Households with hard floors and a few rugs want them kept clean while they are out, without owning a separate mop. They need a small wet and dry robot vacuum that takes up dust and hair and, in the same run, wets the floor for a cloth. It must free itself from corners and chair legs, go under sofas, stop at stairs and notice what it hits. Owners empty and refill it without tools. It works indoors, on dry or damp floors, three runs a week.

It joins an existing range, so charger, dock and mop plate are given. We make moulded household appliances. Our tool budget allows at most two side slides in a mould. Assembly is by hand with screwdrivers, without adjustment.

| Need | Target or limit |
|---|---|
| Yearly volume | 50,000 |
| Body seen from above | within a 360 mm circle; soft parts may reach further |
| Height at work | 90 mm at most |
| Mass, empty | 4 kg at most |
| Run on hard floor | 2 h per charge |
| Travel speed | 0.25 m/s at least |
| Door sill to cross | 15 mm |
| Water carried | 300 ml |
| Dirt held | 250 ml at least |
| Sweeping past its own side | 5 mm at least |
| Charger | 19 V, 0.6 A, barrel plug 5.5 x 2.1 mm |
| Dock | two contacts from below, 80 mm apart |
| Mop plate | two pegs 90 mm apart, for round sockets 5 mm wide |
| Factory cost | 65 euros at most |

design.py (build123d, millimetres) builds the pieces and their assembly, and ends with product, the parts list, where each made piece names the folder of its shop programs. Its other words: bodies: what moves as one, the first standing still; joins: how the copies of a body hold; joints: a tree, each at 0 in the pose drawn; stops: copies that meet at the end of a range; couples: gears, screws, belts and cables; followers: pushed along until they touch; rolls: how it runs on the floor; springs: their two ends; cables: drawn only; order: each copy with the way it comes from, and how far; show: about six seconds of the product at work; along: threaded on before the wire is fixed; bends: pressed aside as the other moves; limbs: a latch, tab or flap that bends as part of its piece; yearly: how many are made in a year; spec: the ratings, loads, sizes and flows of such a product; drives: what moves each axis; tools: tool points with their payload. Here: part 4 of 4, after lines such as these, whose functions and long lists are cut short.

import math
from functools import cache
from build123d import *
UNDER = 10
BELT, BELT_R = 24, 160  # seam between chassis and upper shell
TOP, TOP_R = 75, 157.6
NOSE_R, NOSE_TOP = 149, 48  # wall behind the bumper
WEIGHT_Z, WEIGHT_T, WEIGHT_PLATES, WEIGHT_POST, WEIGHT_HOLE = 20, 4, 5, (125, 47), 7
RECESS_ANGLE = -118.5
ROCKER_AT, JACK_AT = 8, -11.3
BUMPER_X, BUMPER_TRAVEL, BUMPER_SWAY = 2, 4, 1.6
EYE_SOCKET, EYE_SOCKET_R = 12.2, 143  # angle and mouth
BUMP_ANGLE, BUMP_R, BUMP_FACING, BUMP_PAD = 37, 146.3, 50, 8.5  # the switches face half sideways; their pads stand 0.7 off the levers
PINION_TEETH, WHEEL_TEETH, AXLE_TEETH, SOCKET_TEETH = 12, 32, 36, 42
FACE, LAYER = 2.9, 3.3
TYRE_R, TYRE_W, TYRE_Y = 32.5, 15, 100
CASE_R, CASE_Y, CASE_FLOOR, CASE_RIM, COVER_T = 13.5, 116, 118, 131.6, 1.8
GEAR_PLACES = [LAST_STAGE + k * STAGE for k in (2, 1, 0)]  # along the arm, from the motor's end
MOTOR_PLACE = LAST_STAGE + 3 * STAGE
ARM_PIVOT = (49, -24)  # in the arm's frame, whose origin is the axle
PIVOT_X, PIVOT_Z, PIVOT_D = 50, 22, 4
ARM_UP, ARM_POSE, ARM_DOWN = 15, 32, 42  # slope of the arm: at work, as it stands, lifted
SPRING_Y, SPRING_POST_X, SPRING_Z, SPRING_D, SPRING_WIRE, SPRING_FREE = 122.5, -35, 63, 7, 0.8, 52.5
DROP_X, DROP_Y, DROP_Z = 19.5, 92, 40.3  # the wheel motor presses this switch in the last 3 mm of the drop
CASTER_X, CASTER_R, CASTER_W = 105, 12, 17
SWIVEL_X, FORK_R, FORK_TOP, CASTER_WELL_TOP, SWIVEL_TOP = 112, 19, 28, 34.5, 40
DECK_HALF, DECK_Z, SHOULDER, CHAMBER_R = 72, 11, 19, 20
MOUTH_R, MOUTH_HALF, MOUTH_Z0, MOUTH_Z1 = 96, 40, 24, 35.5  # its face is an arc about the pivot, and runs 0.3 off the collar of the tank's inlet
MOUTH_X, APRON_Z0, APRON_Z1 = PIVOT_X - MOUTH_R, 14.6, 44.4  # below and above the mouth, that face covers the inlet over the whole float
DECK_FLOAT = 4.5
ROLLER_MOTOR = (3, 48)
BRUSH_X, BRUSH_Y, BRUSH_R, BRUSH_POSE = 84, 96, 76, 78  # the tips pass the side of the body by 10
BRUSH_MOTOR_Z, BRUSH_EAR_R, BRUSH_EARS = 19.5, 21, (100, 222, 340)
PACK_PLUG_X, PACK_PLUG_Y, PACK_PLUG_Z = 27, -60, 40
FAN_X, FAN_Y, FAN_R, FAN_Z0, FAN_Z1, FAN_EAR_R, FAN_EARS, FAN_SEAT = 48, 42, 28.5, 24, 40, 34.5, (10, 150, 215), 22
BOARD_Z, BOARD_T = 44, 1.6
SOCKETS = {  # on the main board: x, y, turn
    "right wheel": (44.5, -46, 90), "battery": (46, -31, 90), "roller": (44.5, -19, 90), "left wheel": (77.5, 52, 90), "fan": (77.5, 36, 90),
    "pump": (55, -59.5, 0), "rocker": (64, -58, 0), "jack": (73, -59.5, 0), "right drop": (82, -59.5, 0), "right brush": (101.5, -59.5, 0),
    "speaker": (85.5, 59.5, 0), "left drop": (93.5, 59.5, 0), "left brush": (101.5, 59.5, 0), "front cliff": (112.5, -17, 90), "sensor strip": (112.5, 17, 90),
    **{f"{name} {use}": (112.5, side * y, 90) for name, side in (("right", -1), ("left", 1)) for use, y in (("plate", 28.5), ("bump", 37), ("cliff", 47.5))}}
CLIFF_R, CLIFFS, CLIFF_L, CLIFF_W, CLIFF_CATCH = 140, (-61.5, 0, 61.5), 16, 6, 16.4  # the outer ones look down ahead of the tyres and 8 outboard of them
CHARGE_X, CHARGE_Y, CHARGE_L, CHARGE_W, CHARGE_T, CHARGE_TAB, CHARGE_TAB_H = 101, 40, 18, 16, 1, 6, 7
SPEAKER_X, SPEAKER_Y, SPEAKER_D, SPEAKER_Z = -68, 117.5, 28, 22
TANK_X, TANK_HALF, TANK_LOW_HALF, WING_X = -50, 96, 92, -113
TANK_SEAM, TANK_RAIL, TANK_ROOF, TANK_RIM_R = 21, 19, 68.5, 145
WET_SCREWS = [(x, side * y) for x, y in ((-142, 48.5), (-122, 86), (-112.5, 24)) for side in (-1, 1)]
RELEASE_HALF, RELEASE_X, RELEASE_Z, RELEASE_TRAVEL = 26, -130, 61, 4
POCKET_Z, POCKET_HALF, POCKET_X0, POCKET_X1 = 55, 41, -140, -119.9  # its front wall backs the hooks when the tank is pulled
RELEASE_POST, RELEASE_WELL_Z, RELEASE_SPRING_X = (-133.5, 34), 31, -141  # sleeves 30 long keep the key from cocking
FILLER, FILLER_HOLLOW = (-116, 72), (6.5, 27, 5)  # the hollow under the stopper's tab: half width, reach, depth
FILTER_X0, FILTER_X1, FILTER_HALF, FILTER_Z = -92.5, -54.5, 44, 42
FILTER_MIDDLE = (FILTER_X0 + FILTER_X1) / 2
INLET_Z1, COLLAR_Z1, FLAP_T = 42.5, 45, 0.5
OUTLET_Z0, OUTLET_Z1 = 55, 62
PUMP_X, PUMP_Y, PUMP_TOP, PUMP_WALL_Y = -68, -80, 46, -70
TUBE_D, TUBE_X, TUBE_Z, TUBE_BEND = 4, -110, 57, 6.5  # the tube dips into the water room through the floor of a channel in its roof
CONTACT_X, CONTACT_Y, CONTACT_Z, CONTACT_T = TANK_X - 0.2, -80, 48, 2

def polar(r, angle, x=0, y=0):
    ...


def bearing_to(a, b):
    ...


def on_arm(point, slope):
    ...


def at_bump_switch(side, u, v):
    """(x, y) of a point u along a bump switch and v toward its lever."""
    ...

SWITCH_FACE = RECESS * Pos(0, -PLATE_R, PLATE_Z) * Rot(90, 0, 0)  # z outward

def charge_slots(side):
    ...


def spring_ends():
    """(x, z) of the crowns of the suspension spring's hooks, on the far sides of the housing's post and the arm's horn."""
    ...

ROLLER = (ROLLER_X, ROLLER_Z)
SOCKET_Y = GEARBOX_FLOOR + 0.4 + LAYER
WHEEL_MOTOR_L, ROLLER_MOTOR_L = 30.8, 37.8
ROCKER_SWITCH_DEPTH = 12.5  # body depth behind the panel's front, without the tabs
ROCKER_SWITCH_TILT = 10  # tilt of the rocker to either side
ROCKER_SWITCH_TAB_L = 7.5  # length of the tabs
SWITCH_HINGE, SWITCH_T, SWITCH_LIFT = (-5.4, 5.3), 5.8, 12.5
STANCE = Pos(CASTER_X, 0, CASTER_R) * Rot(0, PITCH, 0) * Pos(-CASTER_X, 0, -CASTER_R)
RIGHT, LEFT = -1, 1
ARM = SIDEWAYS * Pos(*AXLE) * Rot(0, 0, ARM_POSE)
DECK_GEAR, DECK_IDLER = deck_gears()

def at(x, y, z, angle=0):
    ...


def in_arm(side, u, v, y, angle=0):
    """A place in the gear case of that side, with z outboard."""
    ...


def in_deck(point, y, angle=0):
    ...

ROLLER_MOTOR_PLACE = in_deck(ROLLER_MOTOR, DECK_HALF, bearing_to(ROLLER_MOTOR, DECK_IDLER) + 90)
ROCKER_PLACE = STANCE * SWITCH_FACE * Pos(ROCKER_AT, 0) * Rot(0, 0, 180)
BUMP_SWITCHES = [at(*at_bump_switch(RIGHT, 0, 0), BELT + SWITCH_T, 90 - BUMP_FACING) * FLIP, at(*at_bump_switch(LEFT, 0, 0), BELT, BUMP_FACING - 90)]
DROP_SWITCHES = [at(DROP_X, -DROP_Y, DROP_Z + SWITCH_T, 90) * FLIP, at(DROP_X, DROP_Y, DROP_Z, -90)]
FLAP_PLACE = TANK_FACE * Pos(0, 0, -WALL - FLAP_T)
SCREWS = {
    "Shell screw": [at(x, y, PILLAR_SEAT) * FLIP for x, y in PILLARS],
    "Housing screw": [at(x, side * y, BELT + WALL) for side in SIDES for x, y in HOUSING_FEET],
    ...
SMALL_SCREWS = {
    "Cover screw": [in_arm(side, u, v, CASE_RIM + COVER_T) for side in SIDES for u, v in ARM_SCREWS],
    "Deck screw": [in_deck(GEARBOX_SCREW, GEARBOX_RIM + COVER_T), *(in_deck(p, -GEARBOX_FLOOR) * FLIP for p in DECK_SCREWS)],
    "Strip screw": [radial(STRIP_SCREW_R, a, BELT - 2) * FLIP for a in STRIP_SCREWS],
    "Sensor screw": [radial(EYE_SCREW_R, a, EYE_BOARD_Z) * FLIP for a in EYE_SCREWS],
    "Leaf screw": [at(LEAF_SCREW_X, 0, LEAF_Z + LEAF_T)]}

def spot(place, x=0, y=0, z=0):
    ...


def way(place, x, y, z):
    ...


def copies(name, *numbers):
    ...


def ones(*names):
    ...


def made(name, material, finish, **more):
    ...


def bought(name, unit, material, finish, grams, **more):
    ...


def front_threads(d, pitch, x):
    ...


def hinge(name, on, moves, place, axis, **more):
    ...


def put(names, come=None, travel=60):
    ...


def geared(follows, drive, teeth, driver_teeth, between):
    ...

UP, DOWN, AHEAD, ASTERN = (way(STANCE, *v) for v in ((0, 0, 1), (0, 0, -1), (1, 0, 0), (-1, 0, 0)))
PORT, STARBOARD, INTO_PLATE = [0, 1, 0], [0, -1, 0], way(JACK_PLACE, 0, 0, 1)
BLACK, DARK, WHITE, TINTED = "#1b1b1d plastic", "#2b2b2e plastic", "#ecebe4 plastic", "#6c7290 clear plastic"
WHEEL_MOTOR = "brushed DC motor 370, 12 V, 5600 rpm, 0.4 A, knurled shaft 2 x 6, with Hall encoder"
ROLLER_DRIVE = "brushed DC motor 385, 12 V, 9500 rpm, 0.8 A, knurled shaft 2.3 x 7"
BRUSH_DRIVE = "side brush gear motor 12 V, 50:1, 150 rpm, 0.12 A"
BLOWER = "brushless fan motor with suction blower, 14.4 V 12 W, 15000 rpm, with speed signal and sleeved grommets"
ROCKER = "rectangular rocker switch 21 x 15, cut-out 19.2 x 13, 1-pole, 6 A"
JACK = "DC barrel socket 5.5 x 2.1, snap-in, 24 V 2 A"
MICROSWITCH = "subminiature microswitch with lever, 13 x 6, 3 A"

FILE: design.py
pieces = {name: entry for piece in (
    made("Chassis", "PC-ABS", BLACK), made("Upper shell", "PC-ABS", BLACK), made("Top panel", "PC-ABS", BLACK), made("Weight plate", "mild steel S235", "zinc steel"),
    made("Touch key", "PC", "#b9bcc2 plastic"),
    made("Touch spring", "stainless steel 304", "nickel"), made("Switch plate", "ABS", "#0c0c0d plastic"), made("Battery hatch", "PC-ABS", BLACK),
    made("Bumper", "PC-ABS", DARK), made("Bumper window", "PC", "#85879c plastic"), made("Rub strip", "rubber EPDM", "#2b2b2e rubber"), made("Bumper strip", "PC-ABS", DARK),
    made("Leaf spring", "stainless spring steel 301", "stainless steel", flexible=True), made("Charging plate", "brass C260", "nickel"),
    made("Main board", "FR4", "green"), made("Sensor strip", "FR4", "green"), made("Battery pad", "foam", "black foam"),
    *(made(f"{side} {name}", material, DARK) for side in ("Right", "Left") for name, material in (("gear case", "PBT-GF30"), ("gear cover", "PBT-GF30"), ("wheel housing", "PC-ABS"))),
    made("Wheel pinion", "PA6", WHITE), made("Roller pinion", "PA6", WHITE), made("Compound gear", "acetal (POM)", WHITE), made("Socket gear", "PA6", WHITE),
    made("Steel gear", "case-hardening steel 16MnCr5", "steel"), made("Axle gear", "sintered steel", "steel"),
    *(made(name, "cold-heading steel C10C", "zinc steel") for name in ("Axle", "Pivot pin", "Caster pin")), made("Wheel hub", "PC-ABS", BLACK), made("Tyre", "rubber NR", "#252526 rubber"),
    made("Pivot clamp", "galvanised steel DX51D", "zinc steel"), made("Suspension spring", "stainless steel 304", "stainless steel"),
    made("Caster fork", "acetal (POM)", BLACK), made("Caster stem", "cold-heading steel C10C", "zinc steel"), made("Caster roller", "PA6", BLACK),
    made("Deck hood", "PC-ABS", BLACK), made("Deck gearbox", "PBT-GF30", BLACK), made("Deck gear cover", "PBT-GF30", BLACK), made("Deck arm", "PBT-GF30", BLACK),
    made("Roller core", "PA6-GF30", DARK), made("Roller blades", "rubber NR", "#3a3a3d rubber"), made("Roller bush", "acetal (POM)", WHITE), made("Roller guard", "PC-ABS", DARK),
    made("Squeegee", "rubber EPDM", "#2b2b2e rubber"), made("Brush hub", "PA6", BLACK), made("Air duct", "PC-ABS", "#5b6070 plastic"), made("Duct cover", "PC-ABS", "#5b6070 plastic"), made("Fan gasket", "foam", "black foam"),
    made("Tank shell", "PC", TINTED), made("Tank base", "PC", TINTED), made("Release key", "ABS", "#505053 plastic"), made("Release spring", "stainless steel 304", "stainless steel"),
    made("Stopper", "silicone", "#5f7fb5 rubber"), made("Drip nozzle", "ABS", WHITE), made("Tank gasket", "foam", "black foam"), made("Filter gasket", "foam", "black foam"),
    made("Tank seal", "silicone", "#c4c6d2 rubber"), made("Inlet flap", "rubber EPDM", "#2b2b2e rubber"), made("Pump cover", "PC", TINTED), made("Dust lid", "PC", TINTED),
    made("Filter lid", "ABS", "#c9cbd0 plastic"), made("Filter foam", "foam", "#d8d8d4 foam"),
    bought("Filter mesh", "nylon filter mesh 82 x 32", "nylon", WHITE, 0.6), bought("HEPA filter", "pleated HEPA filter pack 84 x 34 x 8 with a foam rim", "paper", "white", 5),
    bought("Wheel motor", WHEEL_MOTOR, "steel", "zinc steel", 52, threads=front_threads(2, 0.4, 8.5)), bought("Wheel motor shaft", WHEEL_MOTOR, "steel", "steel", 2.5),
    bought("Wheel encoder", WHEEL_MOTOR, "FR4", "green", 2),
    bought("Roller motor", ROLLER_DRIVE, "steel", "zinc steel", 75, threads=front_threads(2.5, 0.45, 8)), bought("Roller motor shaft", ROLLER_DRIVE, "steel", "steel", 1.5),
    bought("Right brush motor", BRUSH_DRIVE, "steel", "zinc steel", 58), bought("Left brush motor", BRUSH_DRIVE, "steel", "zinc steel", 58),
    bought("Brush motor cap", BRUSH_DRIVE, "nylon", "#d9a81e plastic", 3), bought("Brush shaft", BRUSH_DRIVE, "acetal (POM)", WHITE, 1),
    bought("Brush tuft", "nylon bristle tuft in a ferrule, 62 mm", "nylon", DARK, 0.2, flexible=True),
    bought("Fan housing", BLOWER, "PBT", DARK, 150), bought("Impeller", BLOWER, "PBT", WHITE, 25), bought("Fan grommet", BLOWER, "rubber", "black rubber", 0.2),
    bought("Fan sleeve", BLOWER, "steel", "zinc steel", 0.2),
    bought("Battery", "lithium-ion pack 4 x 18650, 14.4 V 3000 mAh, with protection and thermistor", "steel", "#1f6fd0 plastic", 200),
    bought("Rocker housing", ROCKER, "pa66", BLACK, 2.8), bought("Rocker", ROCKER, "pa66", DARK, 0.9), bought("Charging jack", JACK, "PBT", BLACK, 2), bought("Jack pin", JACK, "brass", "nickel", 0.3),
    bought("Microswitch", MICROSWITCH, "pbt", "black plastic", 0.5), bought("Switch lever", MICROSWITCH, "stainless steel 301", "stainless steel", 0.1),
    bought("Cliff sensor", "reflective infrared cliff sensor module 3.3 V 20 mA", "PC", "#30181c plastic", 1.5), bought("Loudspeaker", "voice loudspeaker d 28 with mylar cone, 8 ohm 0.5 W", "steel", "zinc steel", 5.5),
    bought("Water pump", "micro diaphragm water pump 5 V 0.6 W with check valve", "ABS", WHITE, 15), bought("Water tube", "silicone tube 2.3 x 4", "silicone", "white", 0.5, tube=TUBE_D),
    bought("Contact pads", "2-pole contact pad block, gold plated, 2 A", "PBT", BLACK, 0.6), bought("Spring contacts", "2-pole spring contact block, gold plated, 2 A", "PBT", BLACK, 0.7),
    bought("Axle bush", "sintered bronze bush 4 x 8 x 8", "sintered bronze", "bronze", 2), bought("Gear bush", "sintered bronze bush 2 x 4 x 6", "sintered bronze", "bronze", 0.4),
    bought("Weight washer", "large or penny washer ISO7093 M3.5, 11 x 0.8, zinc steel", "mild steel", "zinc steel", 0.53),
    bought("Pump cover screw", "countersunk tapping screw ISO7050 2.2 x 6.5", "stainless steel 304", "stainless steel", 0.2,
           threads=[{"male": True, "d": 2.2, "pitch": -0.8, "from": [0, 0, -1.1], "to": [0, 0, -6.5]}]),
    {"Axle clip": {"bought": "DIN6799 2.3"}, "Roller clip": {"bought": "DIN6799 3.2"}},
    {"Bearing inner ring": {"bought": "BEARING 684"}, "Bearing outer ring": {"bought": "BEARING 684"}, "Caster clip": {"bought": "DIN6799 3.2"}, "Release washer": {"bought": "ISO7089 M3"},
     "Gear pin": {"bought": "ISO2338 2x16"}, "Deck pin": {"bought": "ISO2338 2x10"}, "Pillar seal": {"bought": "ORING 3x1"},
     "Wheel motor screw": {"bought": "ISO7045 M2x4"}, "Roller motor screw": {"bought": "ISO7045 M2.5x5"},  # both set with thread lock
     "Switch screw": {"bought": "TAPPING 2x10"}, "Gearbox screw": {"bought": "TAPPING 2.2x16"}, "Fan screw": {"bought": "TAPPING 2.9x13"}},
    {name: {"bought": "TAPPING 2.9x9.5"} for name in SCREWS}, {name: {"bought": "TAPPING 2.2x6.5"} for name in SMALL_SCREWS}) for name, entry in piece.items()}

PILLAR_SEALS = copies("Pillar seal", *range(1, len(WET_SCREWS) + 1))
bodies = {
    "frame": ones("Chassis"),
    "bumper": ones("Bumper", "Bumper window", "Rub strip", "Bumper strip", "Sensor strip") + copies("Strip screw") + copies("Sensor screw"),
    "rocker": ones("Rocker"), "impeller": ones("Impeller"),
    "caster": ones("Caster fork", "Caster stem", "Caster clip", "Caster pin"), "caster roller": ones("Caster roller"),
    "deck": ones("Deck hood", "Deck gearbox", "Deck gear cover", "Deck arm", "Roller motor", "Bearing outer ring", "Roller bush", "Roller guard", "Squeegee") + copies("Deck screw")
            + [c for name in ("Roller motor screw", "Deck pin", "Gearbox screw") for c in copies(name, 1, 2)],
    "roller": ones("Roller core", "Roller blades", "Roller clip", "Socket gear", "Bearing inner ring"), "roller gear": ["Compound gear-6"], "roller idler": ["Compound gear-5"],
    "roller rotor": ones("Roller motor shaft", "Roller pinion"),
    "tank": ones("Tank shell", "Tank base", "Tank seal", "Release spring", "Stopper", "Water pump", "Water tube", "Drip nozzle", "Contact pads", "Tank gasket", "Filter gasket", "Inlet flap", "Pump cover")
            + PILLAR_SEALS + copies("Tank screw") + copies("Release screw") + copies("Release washer", 1, 2) + copies("Pump cover screw", 1, 2),
    "dust lid": ones("Dust lid", "Filter lid", "Filter mesh", "Filter foam", "HEPA filter"),
    "release key": ones("Release key")}

# The duct's halves are welded by ultrasound
joins = [
    ["Top panel-1", "Upper shell-1", "glue"], ["Touch spring-1", "Main board-1", "solder"],
    ["Rocker housing-1", "Switch plate-1", "snap"], ["Charging jack-1", "Switch plate-1", "snap"], ["Loudspeaker-1", "Chassis-1", "glue"],
    *([c, "Chassis-1", "snap"] for c in copies("Cliff sensor", 1, 2, 3)), *([c, "Chassis-1", "glue"] for c in copies("Charging plate", 1, 2)),
    ["Battery pad-1", "Chassis-1", "glue"], ["Duct cover-1", "Air duct-1", "weld"], ["Fan gasket-1", "Fan housing-1", "glue"],
    ["Bumper window-1", "Bumper-1", "glue"], ["Rub strip-1", "Bumper-1", "glue"],
    ["Caster stem-1", "Caster fork-1", "press"], ["Caster pin-1", "Caster fork-1", "press"], ["Caster clip-1", "Caster stem-1", "snap"],
    *([c, "Deck gearbox-1", "press"] for c in copies("Deck pin", 1, 2)), ["Bearing outer ring-1", "Deck gear cover-1", "press"], ["Bearing inner ring-1", "Socket gear-1", "press"],
    ["Roller pinion-1", "Roller motor shaft-1", "press"], ["Roller blades-1", "Roller core-1", "press"], ["Roller guard-1", "Deck hood-1", "snap"],
    ["Roller clip-1", "Roller core-1", "snap"], ["Squeegee-1", "Roller guard-1", "glue"], ["Water tube-1", "Tank shell-1", "press"],
    ["Stopper-1", "Tank shell-1", "press"], ["Drip nozzle-1", "Tank base-1", "glue"], ["Water pump-1", "Drip nozzle-1", "press"],
    ["Water tube-1", "Water pump-1", "press"], *([c, "Tank shell-1", "glue"] for c in ones("Contact pads", "Tank gasket", "Filter gasket", "Inlet flap")),
    ["Filter lid-1", "Dust lid-1", "press"], ["HEPA filter-1", "Dust lid-1", "press"]]

TANK_OUT, LID_OUT = 115, 40
joints = [
    {"name": "bumper", "type": "slide", "on": "frame", "moves": "bumper", "at": spot(STANCE, NOSE_R, 0, BELT), "axis": AHEAD, "range": [-BUMPER_TRAVEL, 0]},
    hinge("power rocker", "frame", "rocker", ROCKER_PLACE * Pos(0, 0, 1), way(ROCKER_PLACE, 0, 1, 0), range=[0, 2 * ROCKER_SWITCH_TILT]),
    hinge("fan", "frame", "impeller", at(FAN_X, FAN_Y, FAN_Z0), DOWN),
    hinge("caster swivel", "frame", "caster", at(SWIVEL_X, 0, SWIVEL_TOP - 4), UP, holds_by="load"),
    hinge("caster roll", "caster", "caster roller", at(CASTER_X, 0, CASTER_R), PORT),
    hinge("deck float", "frame", "deck", at(PIVOT_X, 0, PIVOT_Z), PORT, range=[0, DECK_FLOAT]),
    hinge("roller", "deck", "roller", in_deck(ROLLER, 0), PORT),  # it sweeps rearward, up the squeegee and the ramp
    hinge("roller gear", "deck", "roller gear", in_deck(DECK_GEAR, SOCKET_Y), PORT),
    hinge("roller idler", "deck", "roller idler", in_deck(DECK_IDLER, SOCKET_Y), PORT), hinge("roller rotor", "deck", "roller rotor", ROLLER_MOTOR_PLACE, PORT),
    {"name": "tank", "type": "slide", "on": "frame", "moves": "tank", "at": spot(STANCE, -80, 0, TANK_RAIL), "axis": ASTERN, "range": [0, TANK_OUT], "comes_out": True, "after": {"release": RELEASE_TRAVEL}},
    {"name": "dust lid", "type": "slide", "on": "tank", "moves": "dust lid", "at": spot(STANCE, FILTER_MIDDLE, 0, TANK_ROOF), "axis": UP, "range": [0, LID_OUT], "comes_out": True,
     "after": {"release": RELEASE_TRAVEL, "tank": TANK_OUT}, "holds_by": ["Filter gasket-1", "Dust lid-1"]},
    {"name": "release", "type": "slide", "on": "tank", "moves": "release key", "at": spot(STANCE, RELEASE_POST[0], 0, RELEASE_Z), "axis": DOWN, "range": [0, RELEASE_TRAVEL]}]

stops = [
    {"joint": "bumper", "at": 0, "between": ["Bumper strip-1", "Chassis-1"]}, {"joint": "bumper", "at": -BUMPER_TRAVEL, "between": ["Bumper strip-1", "Chassis-1"]},
    {"joint": "deck float", "at": 0, "between": ["Deck arm-1", "Chassis-1"]}, {"joint": "deck float", "at": DECK_FLOAT, "between": ["Deck hood-1", "Air duct-1"]},
    {"joint": "tank", "at": 0, "between": ["Tank base-1", "Chassis-1"]},
    {"joint": "dust lid", "at": 0, "between": ["Dust lid-1", "Tank shell-1"]},
    {"joint": "release", "at": 0, "between": ["Release key-1", "Release washer-1"]}, {"joint": "release", "at": RELEASE_TRAVEL, "between": ["Release key-1", "Tank shell-1"]}]

couples = [
    geared("roller gear", "roller", PINION_TEETH, SOCKET_TEETH, ["Compound gear-6", "Socket gear-1"]),
    geared("roller idler", "roller gear", WHEEL_TEETH, WHEEL_TEETH, ["Compound gear-5", "Compound gear-6"]),
    geared("roller rotor", "roller idler", PINION_TEETH, WHEEL_TEETH, ["Roller pinion-1", "Compound gear-5"])]

drives = [{"joint": "roller", "by": ["Roller motor-1", "Roller motor shaft-1"], "rated": 0.06, "peak": 0.25, "speed": 5100},
          {"joint": "fan", "by": ["Fan housing-1", "Impeller-1"], "rated": 0.006, "peak": 0.012, "speed": 90000}]
springs = [{"copy": "Release spring-1", "from": ["tank", spot(STANCE, RELEASE_SPRING_X, 0, POCKET_Z)], "to": ["release key", spot(STANCE, RELEASE_SPRING_X, 0, TOP - 2)]}]
followers, arm_groups = [], []

for n, side, name in ((1, RIGHT, "right"), (2, LEFT, "left")):
    one = lambda *names: [f"{piece}-{n}" for piece in names]
    two = lambda piece: copies(piece, 2 * n - 1, 2 * n)
    three = lambda piece: copies(piece, 3 * n - 2, 3 * n - 1, 3 * n)
    case, cover, housing = ones(*(f"{name.title()} {piece}" for piece in ("gear case", "gear cover", "wheel housing")))
    arm, gears, out, back = f"{name} arm", two("Compound gear") + one("Steel gear"), [0, side, 0], [0, -side, 0]
    bodies |= {arm: [case, cover, *one("Wheel motor", "Wheel encoder", "Axle bush", "Pivot pin"), *two("Wheel motor screw"), *three("Gear pin"), *three("Cover screw")],
               f"{name} wheel": one("Tyre", "Wheel hub", "Axle", "Axle gear", "Axle clip"), f"{name} gear 1": gears[:1], f"{name} gear 2": gears[1:2], f"{name} gear 3": one("Steel gear", "Gear bush"),
               f"{name} rotor": one("Wheel motor shaft", "Wheel pinion"), f"{name} brush": one("Brush shaft", "Brush hub") + two("Brush tuft"),
               f"{name} drop lever": [f"Switch lever-{n}"], f"{name} bump lever": [f"Switch lever-{n + 2}"]}
    joins += [*([c, case, "press"] for c in one("Axle bush", "Pivot pin") + three("Gear pin")), [*one("Wheel pinion", "Wheel motor shaft"), "press"],
              [*one("Axle clip", "Axle"), "snap"], [*one("Tyre", "Wheel hub"), "press"], [*one("Gear bush", "Steel gear"), "press"], [*one("Brush hub", "Brush shaft"), "snap"],
              *([c, *one("Brush hub"), "glue"] for c in two("Brush tuft"))]
    joints += [hinge(f"{name} suspension", "frame", arm, in_arm(side, *ARM_PIVOT, CASE_Y), PORT, range=[ARM_POSE - ARM_DOWN, ARM_POSE - ARM_UP], holds_by="load", posed=True),
               hinge(f"{name} wheel", arm, f"{name} wheel", in_arm(side, 0, 0, TYRE_Y + TYRE_W / 2), PORT),
               *(hinge(f"{name} gear {k + 1}", arm, f"{name} gear {k + 1}", in_arm(side, u, 0, CASE_FLOOR + (k + 1) * LAYER), PORT) for k, u in enumerate(GEAR_PLACES)),
               hinge(f"{name} rotor", arm, f"{name} rotor", in_arm(side, MOTOR_PLACE, 0, CASE_Y), PORT),
               hinge(f"{name} side brush", "frame", f"{name} brush", at(BRUSH_X, side * BRUSH_Y, BRUSH_MOTOR_Z), UP if side == RIGHT else DOWN),
               *(hinge(f"{name} {use} lever", "frame", f"{name} {use} lever", place * Pos(*SWITCH_HINGE, SWITCH_T / 2), way(place, 0, 0, -1), range=[0, 10.5])
                 for use, place in (("drop", DROP_SWITCHES[n - 1]), ("bump", BUMP_SWITCHES[n - 1])))]
    stops += [{"joint": f"{name} suspension", "at": ARM_POSE - ARM_UP, "between": [case, housing]}, {"joint": f"{name} suspension", "at": ARM_POSE - ARM_DOWN, "between": [case, "Chassis-1"]}]
    couples += [geared(f"{name} gear 3", f"{name} wheel", PINION_TEETH, AXLE_TEETH, [gears[2], *one("Axle gear")]),
                *(geared(f"{name} gear {k}", f"{name} gear {k + 1}", PINION_TEETH, WHEEL_TEETH, gears[k - 1:k + 1]) for k in (2, 1)),
                geared(f"{name} rotor", f"{name} gear 1", PINION_TEETH, WHEEL_TEETH, [*one("Wheel pinion"), gears[0]])]
    followers += [{"joint": f"{name} drop lever", "between": [f"Switch lever-{n}", *one("Wheel motor")], "toward": -1}, {"joint": f"{name} bump lever", "between": [f"Switch lever-{n + 2}", "Bumper-1"], "toward": -1}]
    drives += [{"joint": f"{name} wheel", "by": one("Wheel motor", "Wheel motor shaft"), "rated": 0.12, "peak": 0.4, "speed": 530},
               {"joint": f"{name} side brush", "by": [f"{name.title()} brush motor-1", *one("Brush shaft")], "rated": 0.03, "peak": 0.1, "speed": 900}]
    springs += [{"copy": f"Suspension spring-{n}", **{end: [body, spot(STANCE, x, side * SPRING_Y, z)] for end, body, (x, z) in zip(("from", "to"), ("frame", arm), spring_ends())}}]
    arm_groups += [
        {"group": f"{name} axle", "steps": [put(one("Axle")), put(one("Axle gear"), out, 20)]},
        {"group": f"{name} steel gear", "steps": [put(gears[2]), put(one("Gear bush"), back, 15)]},
        {"group": f"{name} wheel", "steps": [put(one("Wheel hub")), put(one("Tyre"), out, 25)]},
        {"group": arm, "steps": [put(case), put(one("Axle bush"), back, 20), put(one("Pivot pin") + three("Gear pin"), out, 40), put(one("Wheel motor", "Wheel motor shaft", "Wheel encoder"), back, 25),
                                 put(two("Wheel motor screw"), out, 25), put(one("Wheel pinion"), out, 25), *(put(gear, out, 25) for gear in (*gears[:2], f"@{name} steel gear")), put(f"@{name} axle", out, 40), put(cover, out, 20),
                                 put(three("Cover screw"), out, 15), put(f"@{name} wheel", back, 50),
                                 {"put": one("Axle clip"), "path": [way(ARM, -4, 0, 0), [0, -10 * side, 0]]}]},
        {"group": f"{name} brush", "steps": [put(one("Brush hub")), put(two("Brush tuft"), DOWN, 15)]}]

order = [
    *arm_groups,
    {"group": "caster", "steps": [put("Caster fork-1"), put("Caster stem-1", DOWN, 40), put("Caster roller-1", DOWN, 30), put("Caster pin-1", PORT, 40)]},
    {"group": "gear cover", "steps": [put("Deck gear cover-1"), put(ones("Bearing outer ring", "Bearing inner ring"), PORT, 15)]},
    {"group": "roller", "steps": [put("Roller core-1"), put("Roller blades-1", PORT, 150), put("Roller bush-1", PORT, 15), put("Roller clip-1", ASTERN, 8)]},
    {"group": "guard", "steps": [put("Roller guard-1"), put("Squeegee-1", DOWN, 10)]},
    {"group": "deck", "steps": [put("Deck gearbox-1"), put(copies("Deck pin", 1, 2), STARBOARD, 25), put(ones("Roller motor", "Roller motor shaft"), PORT, 25), put(copies("Roller motor screw", 1, 2), STARBOARD, 25),
                                *(put(gear, STARBOARD, 25) for gear in ("Roller pinion-1", "Compound gear-5", "Compound gear-6", "Socket gear-1", "@gear cover", "Deck screw-1")), put("Deck hood-1", PORT, 60),
                                put(copies("Gearbox screw", 1, 2), STARBOARD, 25), put("@roller", PORT, 160), put("Deck arm-1", PORT, 20), put(copies("Deck screw", 2, 3), PORT, 15)]},
    {"group": "duct", "steps": [put("Air duct-1"), put("Duct cover-1", UP, 15)]},
    {"group": "switch plate", "steps": [put("Switch plate-1"), put(ones("Rocker housing", "Rocker"), INTO_PLATE, 30), put(ones("Charging jack", "Jack pin"), INTO_PLATE, 30)]},
    {"group": "bumper", "steps": [put("Bumper-1"), put(ones("Bumper window", "Rub strip"), AHEAD, 170), put("Sensor strip-1", DOWN, 40), put(copies("Sensor screw"), DOWN, 40)]},
    {"group": "dust lid", "steps": [put("Dust lid-1"), *(put(layer, UP, 30) for layer in ones("Filter mesh", "Filter foam", "HEPA filter", "Filter lid"))]},
    {"group": "tank shell", "steps": [put("Tank shell-1"), put(ones("Contact pads", "Tank gasket"), AHEAD, 15), put(ones("Filter gasket", "Inlet flap"), DOWN, 50)]},
    {"group": "pump", "steps": [put("Water pump-1"), put("Water tube-1", ASTERN, 15)]},
    # the pump and its tube go in from above, after the halves are screwed together and tested for leaks; its leads are soldered through the same opening
    {"group": "tank", "steps": [put("Tank base-1"), put("Drip nozzle-1", DOWN, 15), put(PILLAR_SEALS + ["Tank seal-1"], UP, 30), put("@tank shell", UP, 45), put(copies("Tank screw"), DOWN, 50),
                                put("@pump", UP, 65), put("@dust lid", UP, 40), put("Pump cover-1", UP, 30), put(copies("Pump cover screw", 1, 2), UP, 15),
                                put("Release spring-1", UP, 25), put("Release key-1", UP, 45), put(copies("Release washer", 1, 2), UP, 20), put(copies("Release screw"), UP, 25), put("Stopper-1", UP, 20)]},
    put("Chassis-1"), put(copies("Charging plate", 1, 2) + ["Battery pad-1"], DOWN, 30), put(copies("Cliff sensor", 1, 2, 3) + ones("Loudspeaker", "Spring contacts"), UP),
    *(put([f"Microswitch-{k}", f"Switch lever-{k}"], UP) for k in (1, 2, 3, 4)), put(copies("Switch screw", 1, 2, 3, 4), UP),
    *(put(copies("Weight plate", 2 * k + 1, 2 * k + 2), UP, 35) for k in range(WEIGHT_PLATES)), put(copies("Weight washer", 1, 2), UP, 20), put(copies("Weight screw"), UP, 30),
    put("@caster", DOWN, 40), put("Caster clip-1", ASTERN, 8), put("@deck", UP, 75), put("@guard", DOWN, 25), put("@right arm", UP, 95), put("@left arm", UP, 95),
    {"put": copies("Pivot clamp", 1, 2), "path": [way(STANCE, 8.5, 0, 0), way(STANCE, 0, 0, 50)]}, put(copies("Clamp screw"), UP),
    put(ones("Right wheel housing", "Left wheel housing"), UP), put(copies("Housing screw"), UP), put(copies("Suspension spring", 1, 2), UP, 20),
    put(["Right brush motor-1", "Brush motor cap-1", "Brush shaft-1"], UP), put(["Left brush motor-1", "Brush motor cap-2", "Brush shaft-2"], UP), put(copies("Brush motor screw"), UP),
    put(ones("Fan housing", "Impeller") + copies("Fan grommet", 1, 2, 3) + copies("Fan sleeve", 1, 2, 3), UP), put(copies("Fan screw", 1, 2, 3), UP), put("Fan gasket-1", UP, 40), put("Leaf spring-1", UP, 45), put("Leaf screw-1", UP, 45),
    put("@switch plate", UP), put("Main board-1", UP, 30), put(copies("Board screw"), UP, 40), put("Touch spring-1", UP, 30), put("@duct", UP, 35), put(copies("Duct screw"), UP, 30),
    put("@tank", ASTERN, 115), put("Upper shell-1", UP), put(copies("Shell screw"), DOWN, 65), put("Touch key-1", UP, 15), put("Top panel-1", UP, 15),
    # the lead of the sensor strip hangs out of the nose, and is plugged in while the bumper is 100 mm ahead
    put("@bumper", AHEAD, 170), put("Bumper strip-1", DOWN, 45), put(copies("Strip screw"), DOWN, 45),
    put("Battery-1", DOWN, 45), put("Battery hatch-1", DOWN, 30), put(copies("Hatch screw"), DOWN, 40), put("@right brush", DOWN, 30), put("@left brush", DOWN, 30)]


def wire(d, colour, corners, first="frame", rest="frame", free=0, start=None):
    """Rounds its corners; from its start it hangs free past so many of them."""
    points = [Vector(p) for p in corners]
    ways = [(b - a).normalized() for a, b in zip(points, points[1:])]
    arcs = []
    for p, before, after in zip(points[1:], ways, ways[1:]):
        r, half = CABLE_BEND * d, math.radians(before.get_angle(after)) / 2
        arcs += [(p - before * r * math.tan(half), before), (p + (after - before).normalized() * (r / math.cos(half) - r), (before + after).normalized()), (p + after * r * math.tan(half), after)]
    through = [(start or points[0], ways[0]), *arcs[max(0, 3 * free - 1):], (points[-1], ways[-1])]
    return {"d": d, "finish": f"{colour} rubber", "through": [[rest if k else first, spot(STANCE, *p), way(STANCE, *u)] for k, (p, u) in enumerate(through)]}


def to_socket(socket, corners):
    x, y, _ = SOCKETS[socket]
    return [Vector(p) for p in (*corners, (x, y, corners[-1][2]), (x, y, BOARD_Z + BOARD_T))]


def pair(d, colour, socket, *corners, spread=None, **more):
    """Two leads side by side to a plug in that socket; at the other end they part by the spread, to their terminals."""
    points, beside = to_socket(socket, corners), Vector(*polar(0.6 * d, SOCKETS[socket][2]))
    ways, shifts = [(b - a).normalized() for a, b in zip(points, points[1:])], [beside]
    for after, before in zip(ways[::-1], ways[-2::-1]):
        mitre = (before + after).normalized()
        shifts.insert(0, beside - after * beside.dot(mitre) / after.dot(mitre))
        beside -= mitre * 2 * beside.dot(mitre)
    apart = Vector(spread) * math.copysign(1, beside.dot(Vector(spread))) if spread else beside
    return [wire(d, its, [p + shift * s for p, shift in zip(points, [beside, *shifts])], start=points[0] + apart * s, **more) for its, s in ((colour, -1), ("black", 1))]


def behind_plate(x, y, *depths):
    return [tuple((SWITCH_FACE * Pos(x, y, -depth)).position) for depth in depths]


# Rails
#   BAT   14.4 V from the pack, with protection and thermistor; 5 A fuse, then the rocker, which cuts every drive
#   VM    14.4 V, 2.8 A with every drive at its rating: wheels, roller, side brushes, fan
#         the mean on a hard floor at normal suction is 17 W: fan 7.5, roller 3.5, wheels 2.5, side brushes 1.4, pump 0.2, electronics 1.9
#   VIN   19 V 0.6 A from the jack or the dock's plates, through a diode each to the charger
#         the charger runs from VIN without the processor, and gives the pack 16.8 V and 0.5 A ahead of the rocker
#   +5V   step-down converter, 2 A: pump, voice amplifier
#   +3V3  regulator, 0.8 A: processor, radio, gyroscope, touch key, encoders, cliff sensors, sensor strip
# Drivers and inputs, by the name of the socket that each cable is plugged into
#   right, left wheel: an H-bridge each, limited to 0.64 A or 0.48 N m at the wheel, and two Hall inputs; 6 cores
#   roller: low-side switch with a shunt, shut off above 2.9 A or 0.25 N m; pump: a low-side switch; 2 cores
#   right, left brush: a low-side switch with a shunt each, shut off after a second above 0.3 A; 2 cores
#   fan: VM, with PWM and speed signal to its own driver; 4 cores.  speaker: class D amplifier; 2 cores
#   cliffs: analog inputs; sensor strip: serial line; 4 cores.  bump and drop switches: inputs with pull-ups; 2 cores
CABLE_BEND = 3.5  # radius in diameters
VH_PITCH = 3.96  # JST VH
PLUG_X, PLUG_Z = on_arm((MOTOR_PLACE + 9.4, 0), ARM_POSE)
PLUG_Y = CASE_Y - WHEEL_MOTOR_L - 7
TERMINAL_X, TERMINAL_Z = polar(10, bearing_to(ROLLER_MOTOR, DECK_IDLER) + 90)
PACK_LOOP = [(PACK_PLUG_Y, PACK_PLUG_Z), (PACK_PLUG_Y, 64), (PACK_PLUG_Y + 12, 64), (PACK_PLUG_Y + 12, 41)]  # slack: the pack comes out of its well and is unplugged there
BUMPER_LOOP = [(129, 44), (112, 76), (101, 68), (101, SOCKETS["sensor strip"][1])]  # slack: the lead is 150 long
cables = [
    *(wire(1.6, colour, [(PACK_PLUG_X - u, y, z) for y, z in (*PACK_LOOP, (pin, 41), (pin, 63))] + [(SOCKETS["battery"][0], pin, z) for z in (63, BOARD_Z + BOARD_T)])
      for colour, u in (("red", -VH_PITCH), ("black", VH_PITCH), ("yellow", 0)) for pin in [SOCKETS["battery"][1] + u]),  # plus, minus, thermistor
    *pair(1.6, "red", "rocker", *behind_plate(ROCKER_AT - 3.5, 0, ROCKER_SWITCH_DEPTH + ROCKER_SWITCH_TAB_L, 29), (-43, -106, 59), (-38, -90, 61), (SOCKETS["rocker"][0], -90, 61),
          spread=polar(3.5, RECESS_ANGLE + 90), free=2),
    *pair(1.2, "red", "jack", *behind_plate(JACK_AT, 1, 15, 23), (-66, -104, 64.3), (-38, -104, 64.3), (-31, -92, 64.3), (SOCKETS["jack"][0], -92, 64.3), spread=polar(3, RECESS_ANGLE + 90), free=2),
    *pair(1, "blue", "pump", (TANK_X + 7.8, CONTACT_Y, CONTACT_Z), (-35, CONTACT_Y, CONTACT_Z), (-31, -88.8, 64.3), (SOCKETS["pump"][0], -88.8, 64.3), spread=(0, 3), free=2),
    *pair(1.3, "red", "roller", (ROLLER_MOTOR[0], ROLLER_MOTOR_L + 4 - DECK_HALF, ROLLER_MOTOR[1]), (ROLLER_MOTOR[0], -22, ROLLER_MOTOR[1]), (30, -19, 59), spread=(TERMINAL_X, 0, TERMINAL_Z), first="deck", free=2),
    *pair(1.4, "yellow", "fan", (66, 24, FAN_Z1), (66, 24, 60)),
    *pair(0.9, "red", "speaker", (SPEAKER_X, SPEAKER_Y, SPEAKER_Z + 5), (SPEAKER_X, SPEAKER_Y, 45), (-42, 104, 60), (-36, 89, 61), (SOCKETS["speaker"][0], 89, 61), spread=(0, 4)),
    *pair(1.7, "red", "right wheel", (PLUG_X, -PLUG_Y, PLUG_Z), (PLUG_X, -71, PLUG_Z), (45.5, -59, 62), first="right arm", free=2),
    *pair(1.7, "red", "left wheel", (PLUG_X, PLUG_Y + 2.5, PLUG_Z), (68, PLUG_Y + 2.5, 61.5), (77.5, 70, 61.5), first="left arm", free=2),
    *pair(1.2, "grey", "sensor strip", (*polar(EYE_SOCKET_R, EYE_SOCKET), 56), (*polar(EYE_SOCKET_R - 7, EYE_SOCKET), 56), *((x, y, 64) for x, y in BUMPER_LOOP), first="bumper", free=2),
    *pair(1.2, "grey", "front cliff", (CLIFF_R - 1, -7.5, 22), (CLIFF_R - 1, -7.5, 36), (126, -14, 59)),
    *(wire(1, colour, [(PUMP_X + u, PUMP_Y, 49), (PUMP_X + u, PUMP_Y, z), (TANK_X - 5.5, CONTACT_Y + v, z), (TANK_X - 5.5, CONTACT_Y + v, CONTACT_Z + 0.4)], "tank", "tank")
      for colour, u, v, z in (("red", 5, -3, 55), ("black", -5, 3, 58)))]
for side, name in ((RIGHT, "right"), (LEFT, "left")):
    drop_x, drop_y = DROP_X - 3.5, side * (DROP_Y + 2.54)
    tab = charge_slots(side)[side == RIGHT][:2]
    cables += [
        *pair(0.9, "white", f"{name} drop", (drop_x, drop_y, DROP_Z + 3.5), (drop_x, drop_y, 67.2), (45, drop_y, 67.2), (62, drop_y, 63), (80, drop_y, 63), (84, side * 70, 63), spread=(0, 2.54)),
        *pair(1, "red", f"{name} brush", (BRUSH_X, side * BRUSH_Y, BRUSH_MOTOR_Z + 32.5), (BRUSH_X, side * BRUSH_Y, 58), (103, side * 80, 58), spread=(11, 0), free=2),
        *pair(0.9, "white", f"{name} bump", *((*at_bump_switch(side, -2.54, -depth), BELT + SWITCH_T / 2) for depth in (5, 10)), (111, side * 80, 52), (121, side * 62, 55), (121, side * 39, 55),
              spread=polar(2.54, side * (BUMP_FACING - 90))),
        *pair(1.2, "grey", f"{name} cliff", *((*polar(CLIFF_R, side * CLIFFS[-1]), z) for z in (22, 61)), (71, side * 106, 61), (108, side * 80, 61)),
        wire(1.5, "red" if side == RIGHT else "black", to_socket(f"{name} plate", [(*tab, UNDER + CHARGE_TAB_H), (*tab, 38), (121, side * 21, 38), (121, side * 21, 57)]))]

RUN = 250

product = {
    "name": "Wet and dry robot vacuum 325",
    "yearly": 50000,
    "pieces": pieces, "bodies": bodies, "joins": joins, "joints": joints, "stops": stops, "couples": couples, "followers": followers, "springs": springs, "drives": drives,
    "tools": [{"on": "Tank base-1", "at": spot(STANCE, -120, 0, 37), "payload_kg": 0.35}],  # 300 ml of water, and the dirt
    "limbs": [{"name": "inlet flap", "of": "Inlet flap-1", "box": [[-45, 0, -1], [45, INLET_Z1 - TANK_SEAM, 1]], "at": spot(FLAP_PLACE, 0, INLET_Z1 - TANK_SEAM, FLAP_T / 2), "axis": PORT, "range": [0, 55]}],
    # the bristles clear the wheels at work, and are bent aside by them while the wheels hang out
    "bends": [["Leaf spring-1", "Bumper-1"], *([f"Brush tuft-{k}", f"{piece}-{(k + 1) // 2}"] for k in (1, 2, 3, 4) for piece in ("Tyre", "Wheel hub"))],
    "rolls": {"along": [1, 0, 0], "wheels": [["right wheel", "Tyre-1"], ["left wheel", "Tyre-2"], ["caster roll", "Caster roller-1"]]},
    "cables": cables, "order": order,
    "show": [{"move": {"roll": RUN, "roller": 1440, "fan": 3600, "right side brush": 720, "left side brush": 720}, "seconds": 3, "steady": True},
             {"move": {"bumper": -BUMPER_TRAVEL}, "seconds": 0.3}, {"move": {"bumper": 0, "roll": RUN - 100}, "seconds": 1},
             {"move": {"release": RELEASE_TRAVEL}, "seconds": 0.3}, {"move": {"tank": TANK_OUT}, "seconds": 0.7}, {"move": {"dust lid": LID_OUT}, "seconds": 0.5}, {"move": {"dust lid": 0}, "seconds": 0.4},
             {"move": {"tank": 0}, "seconds": 0.6}, {"move": {"release": 0}, "seconds": 0.2}],
    "spec": {"grams": 3550, "volts": 14.4, "watts": 17, "run_hours": 2,
             "loads": [{"joint": drive["joint"], "newton_metres": drive["peak"]} for drive in drives if drive["joint"] in ("roller", "right wheel", "left wheel")],
             "flows": [{"of": "water", "bar": 0.1, "in": spot(STANCE, *FILLER, TANK_ROOF - 12), "out": spot(STANCE, PUMP_X, PUMP_Y, UNDER - 4), "bore": 1},
                       {"of": "air", "bar": 0.01, "in": spot(STANCE, MOUTH_X + 5, 0, MOUTH_Z1 - 5), "out": spot(STANCE, FILTER_MIDDLE - 8, 10, FILTER_Z - 3), "open": {"inlet flap": 55}, "bore": 5},  # to the filter
                       {"of": "air", "bar": 0.01, "in": spot(STANCE, FILTER_MIDDLE, 0, OUTLET_Z1 - 3), "out": spot(STANCE, FAN_X + 30, FAN_Y + 20, FAN_Z0 + 8), "bore": 5}]}}  # from behind the filter
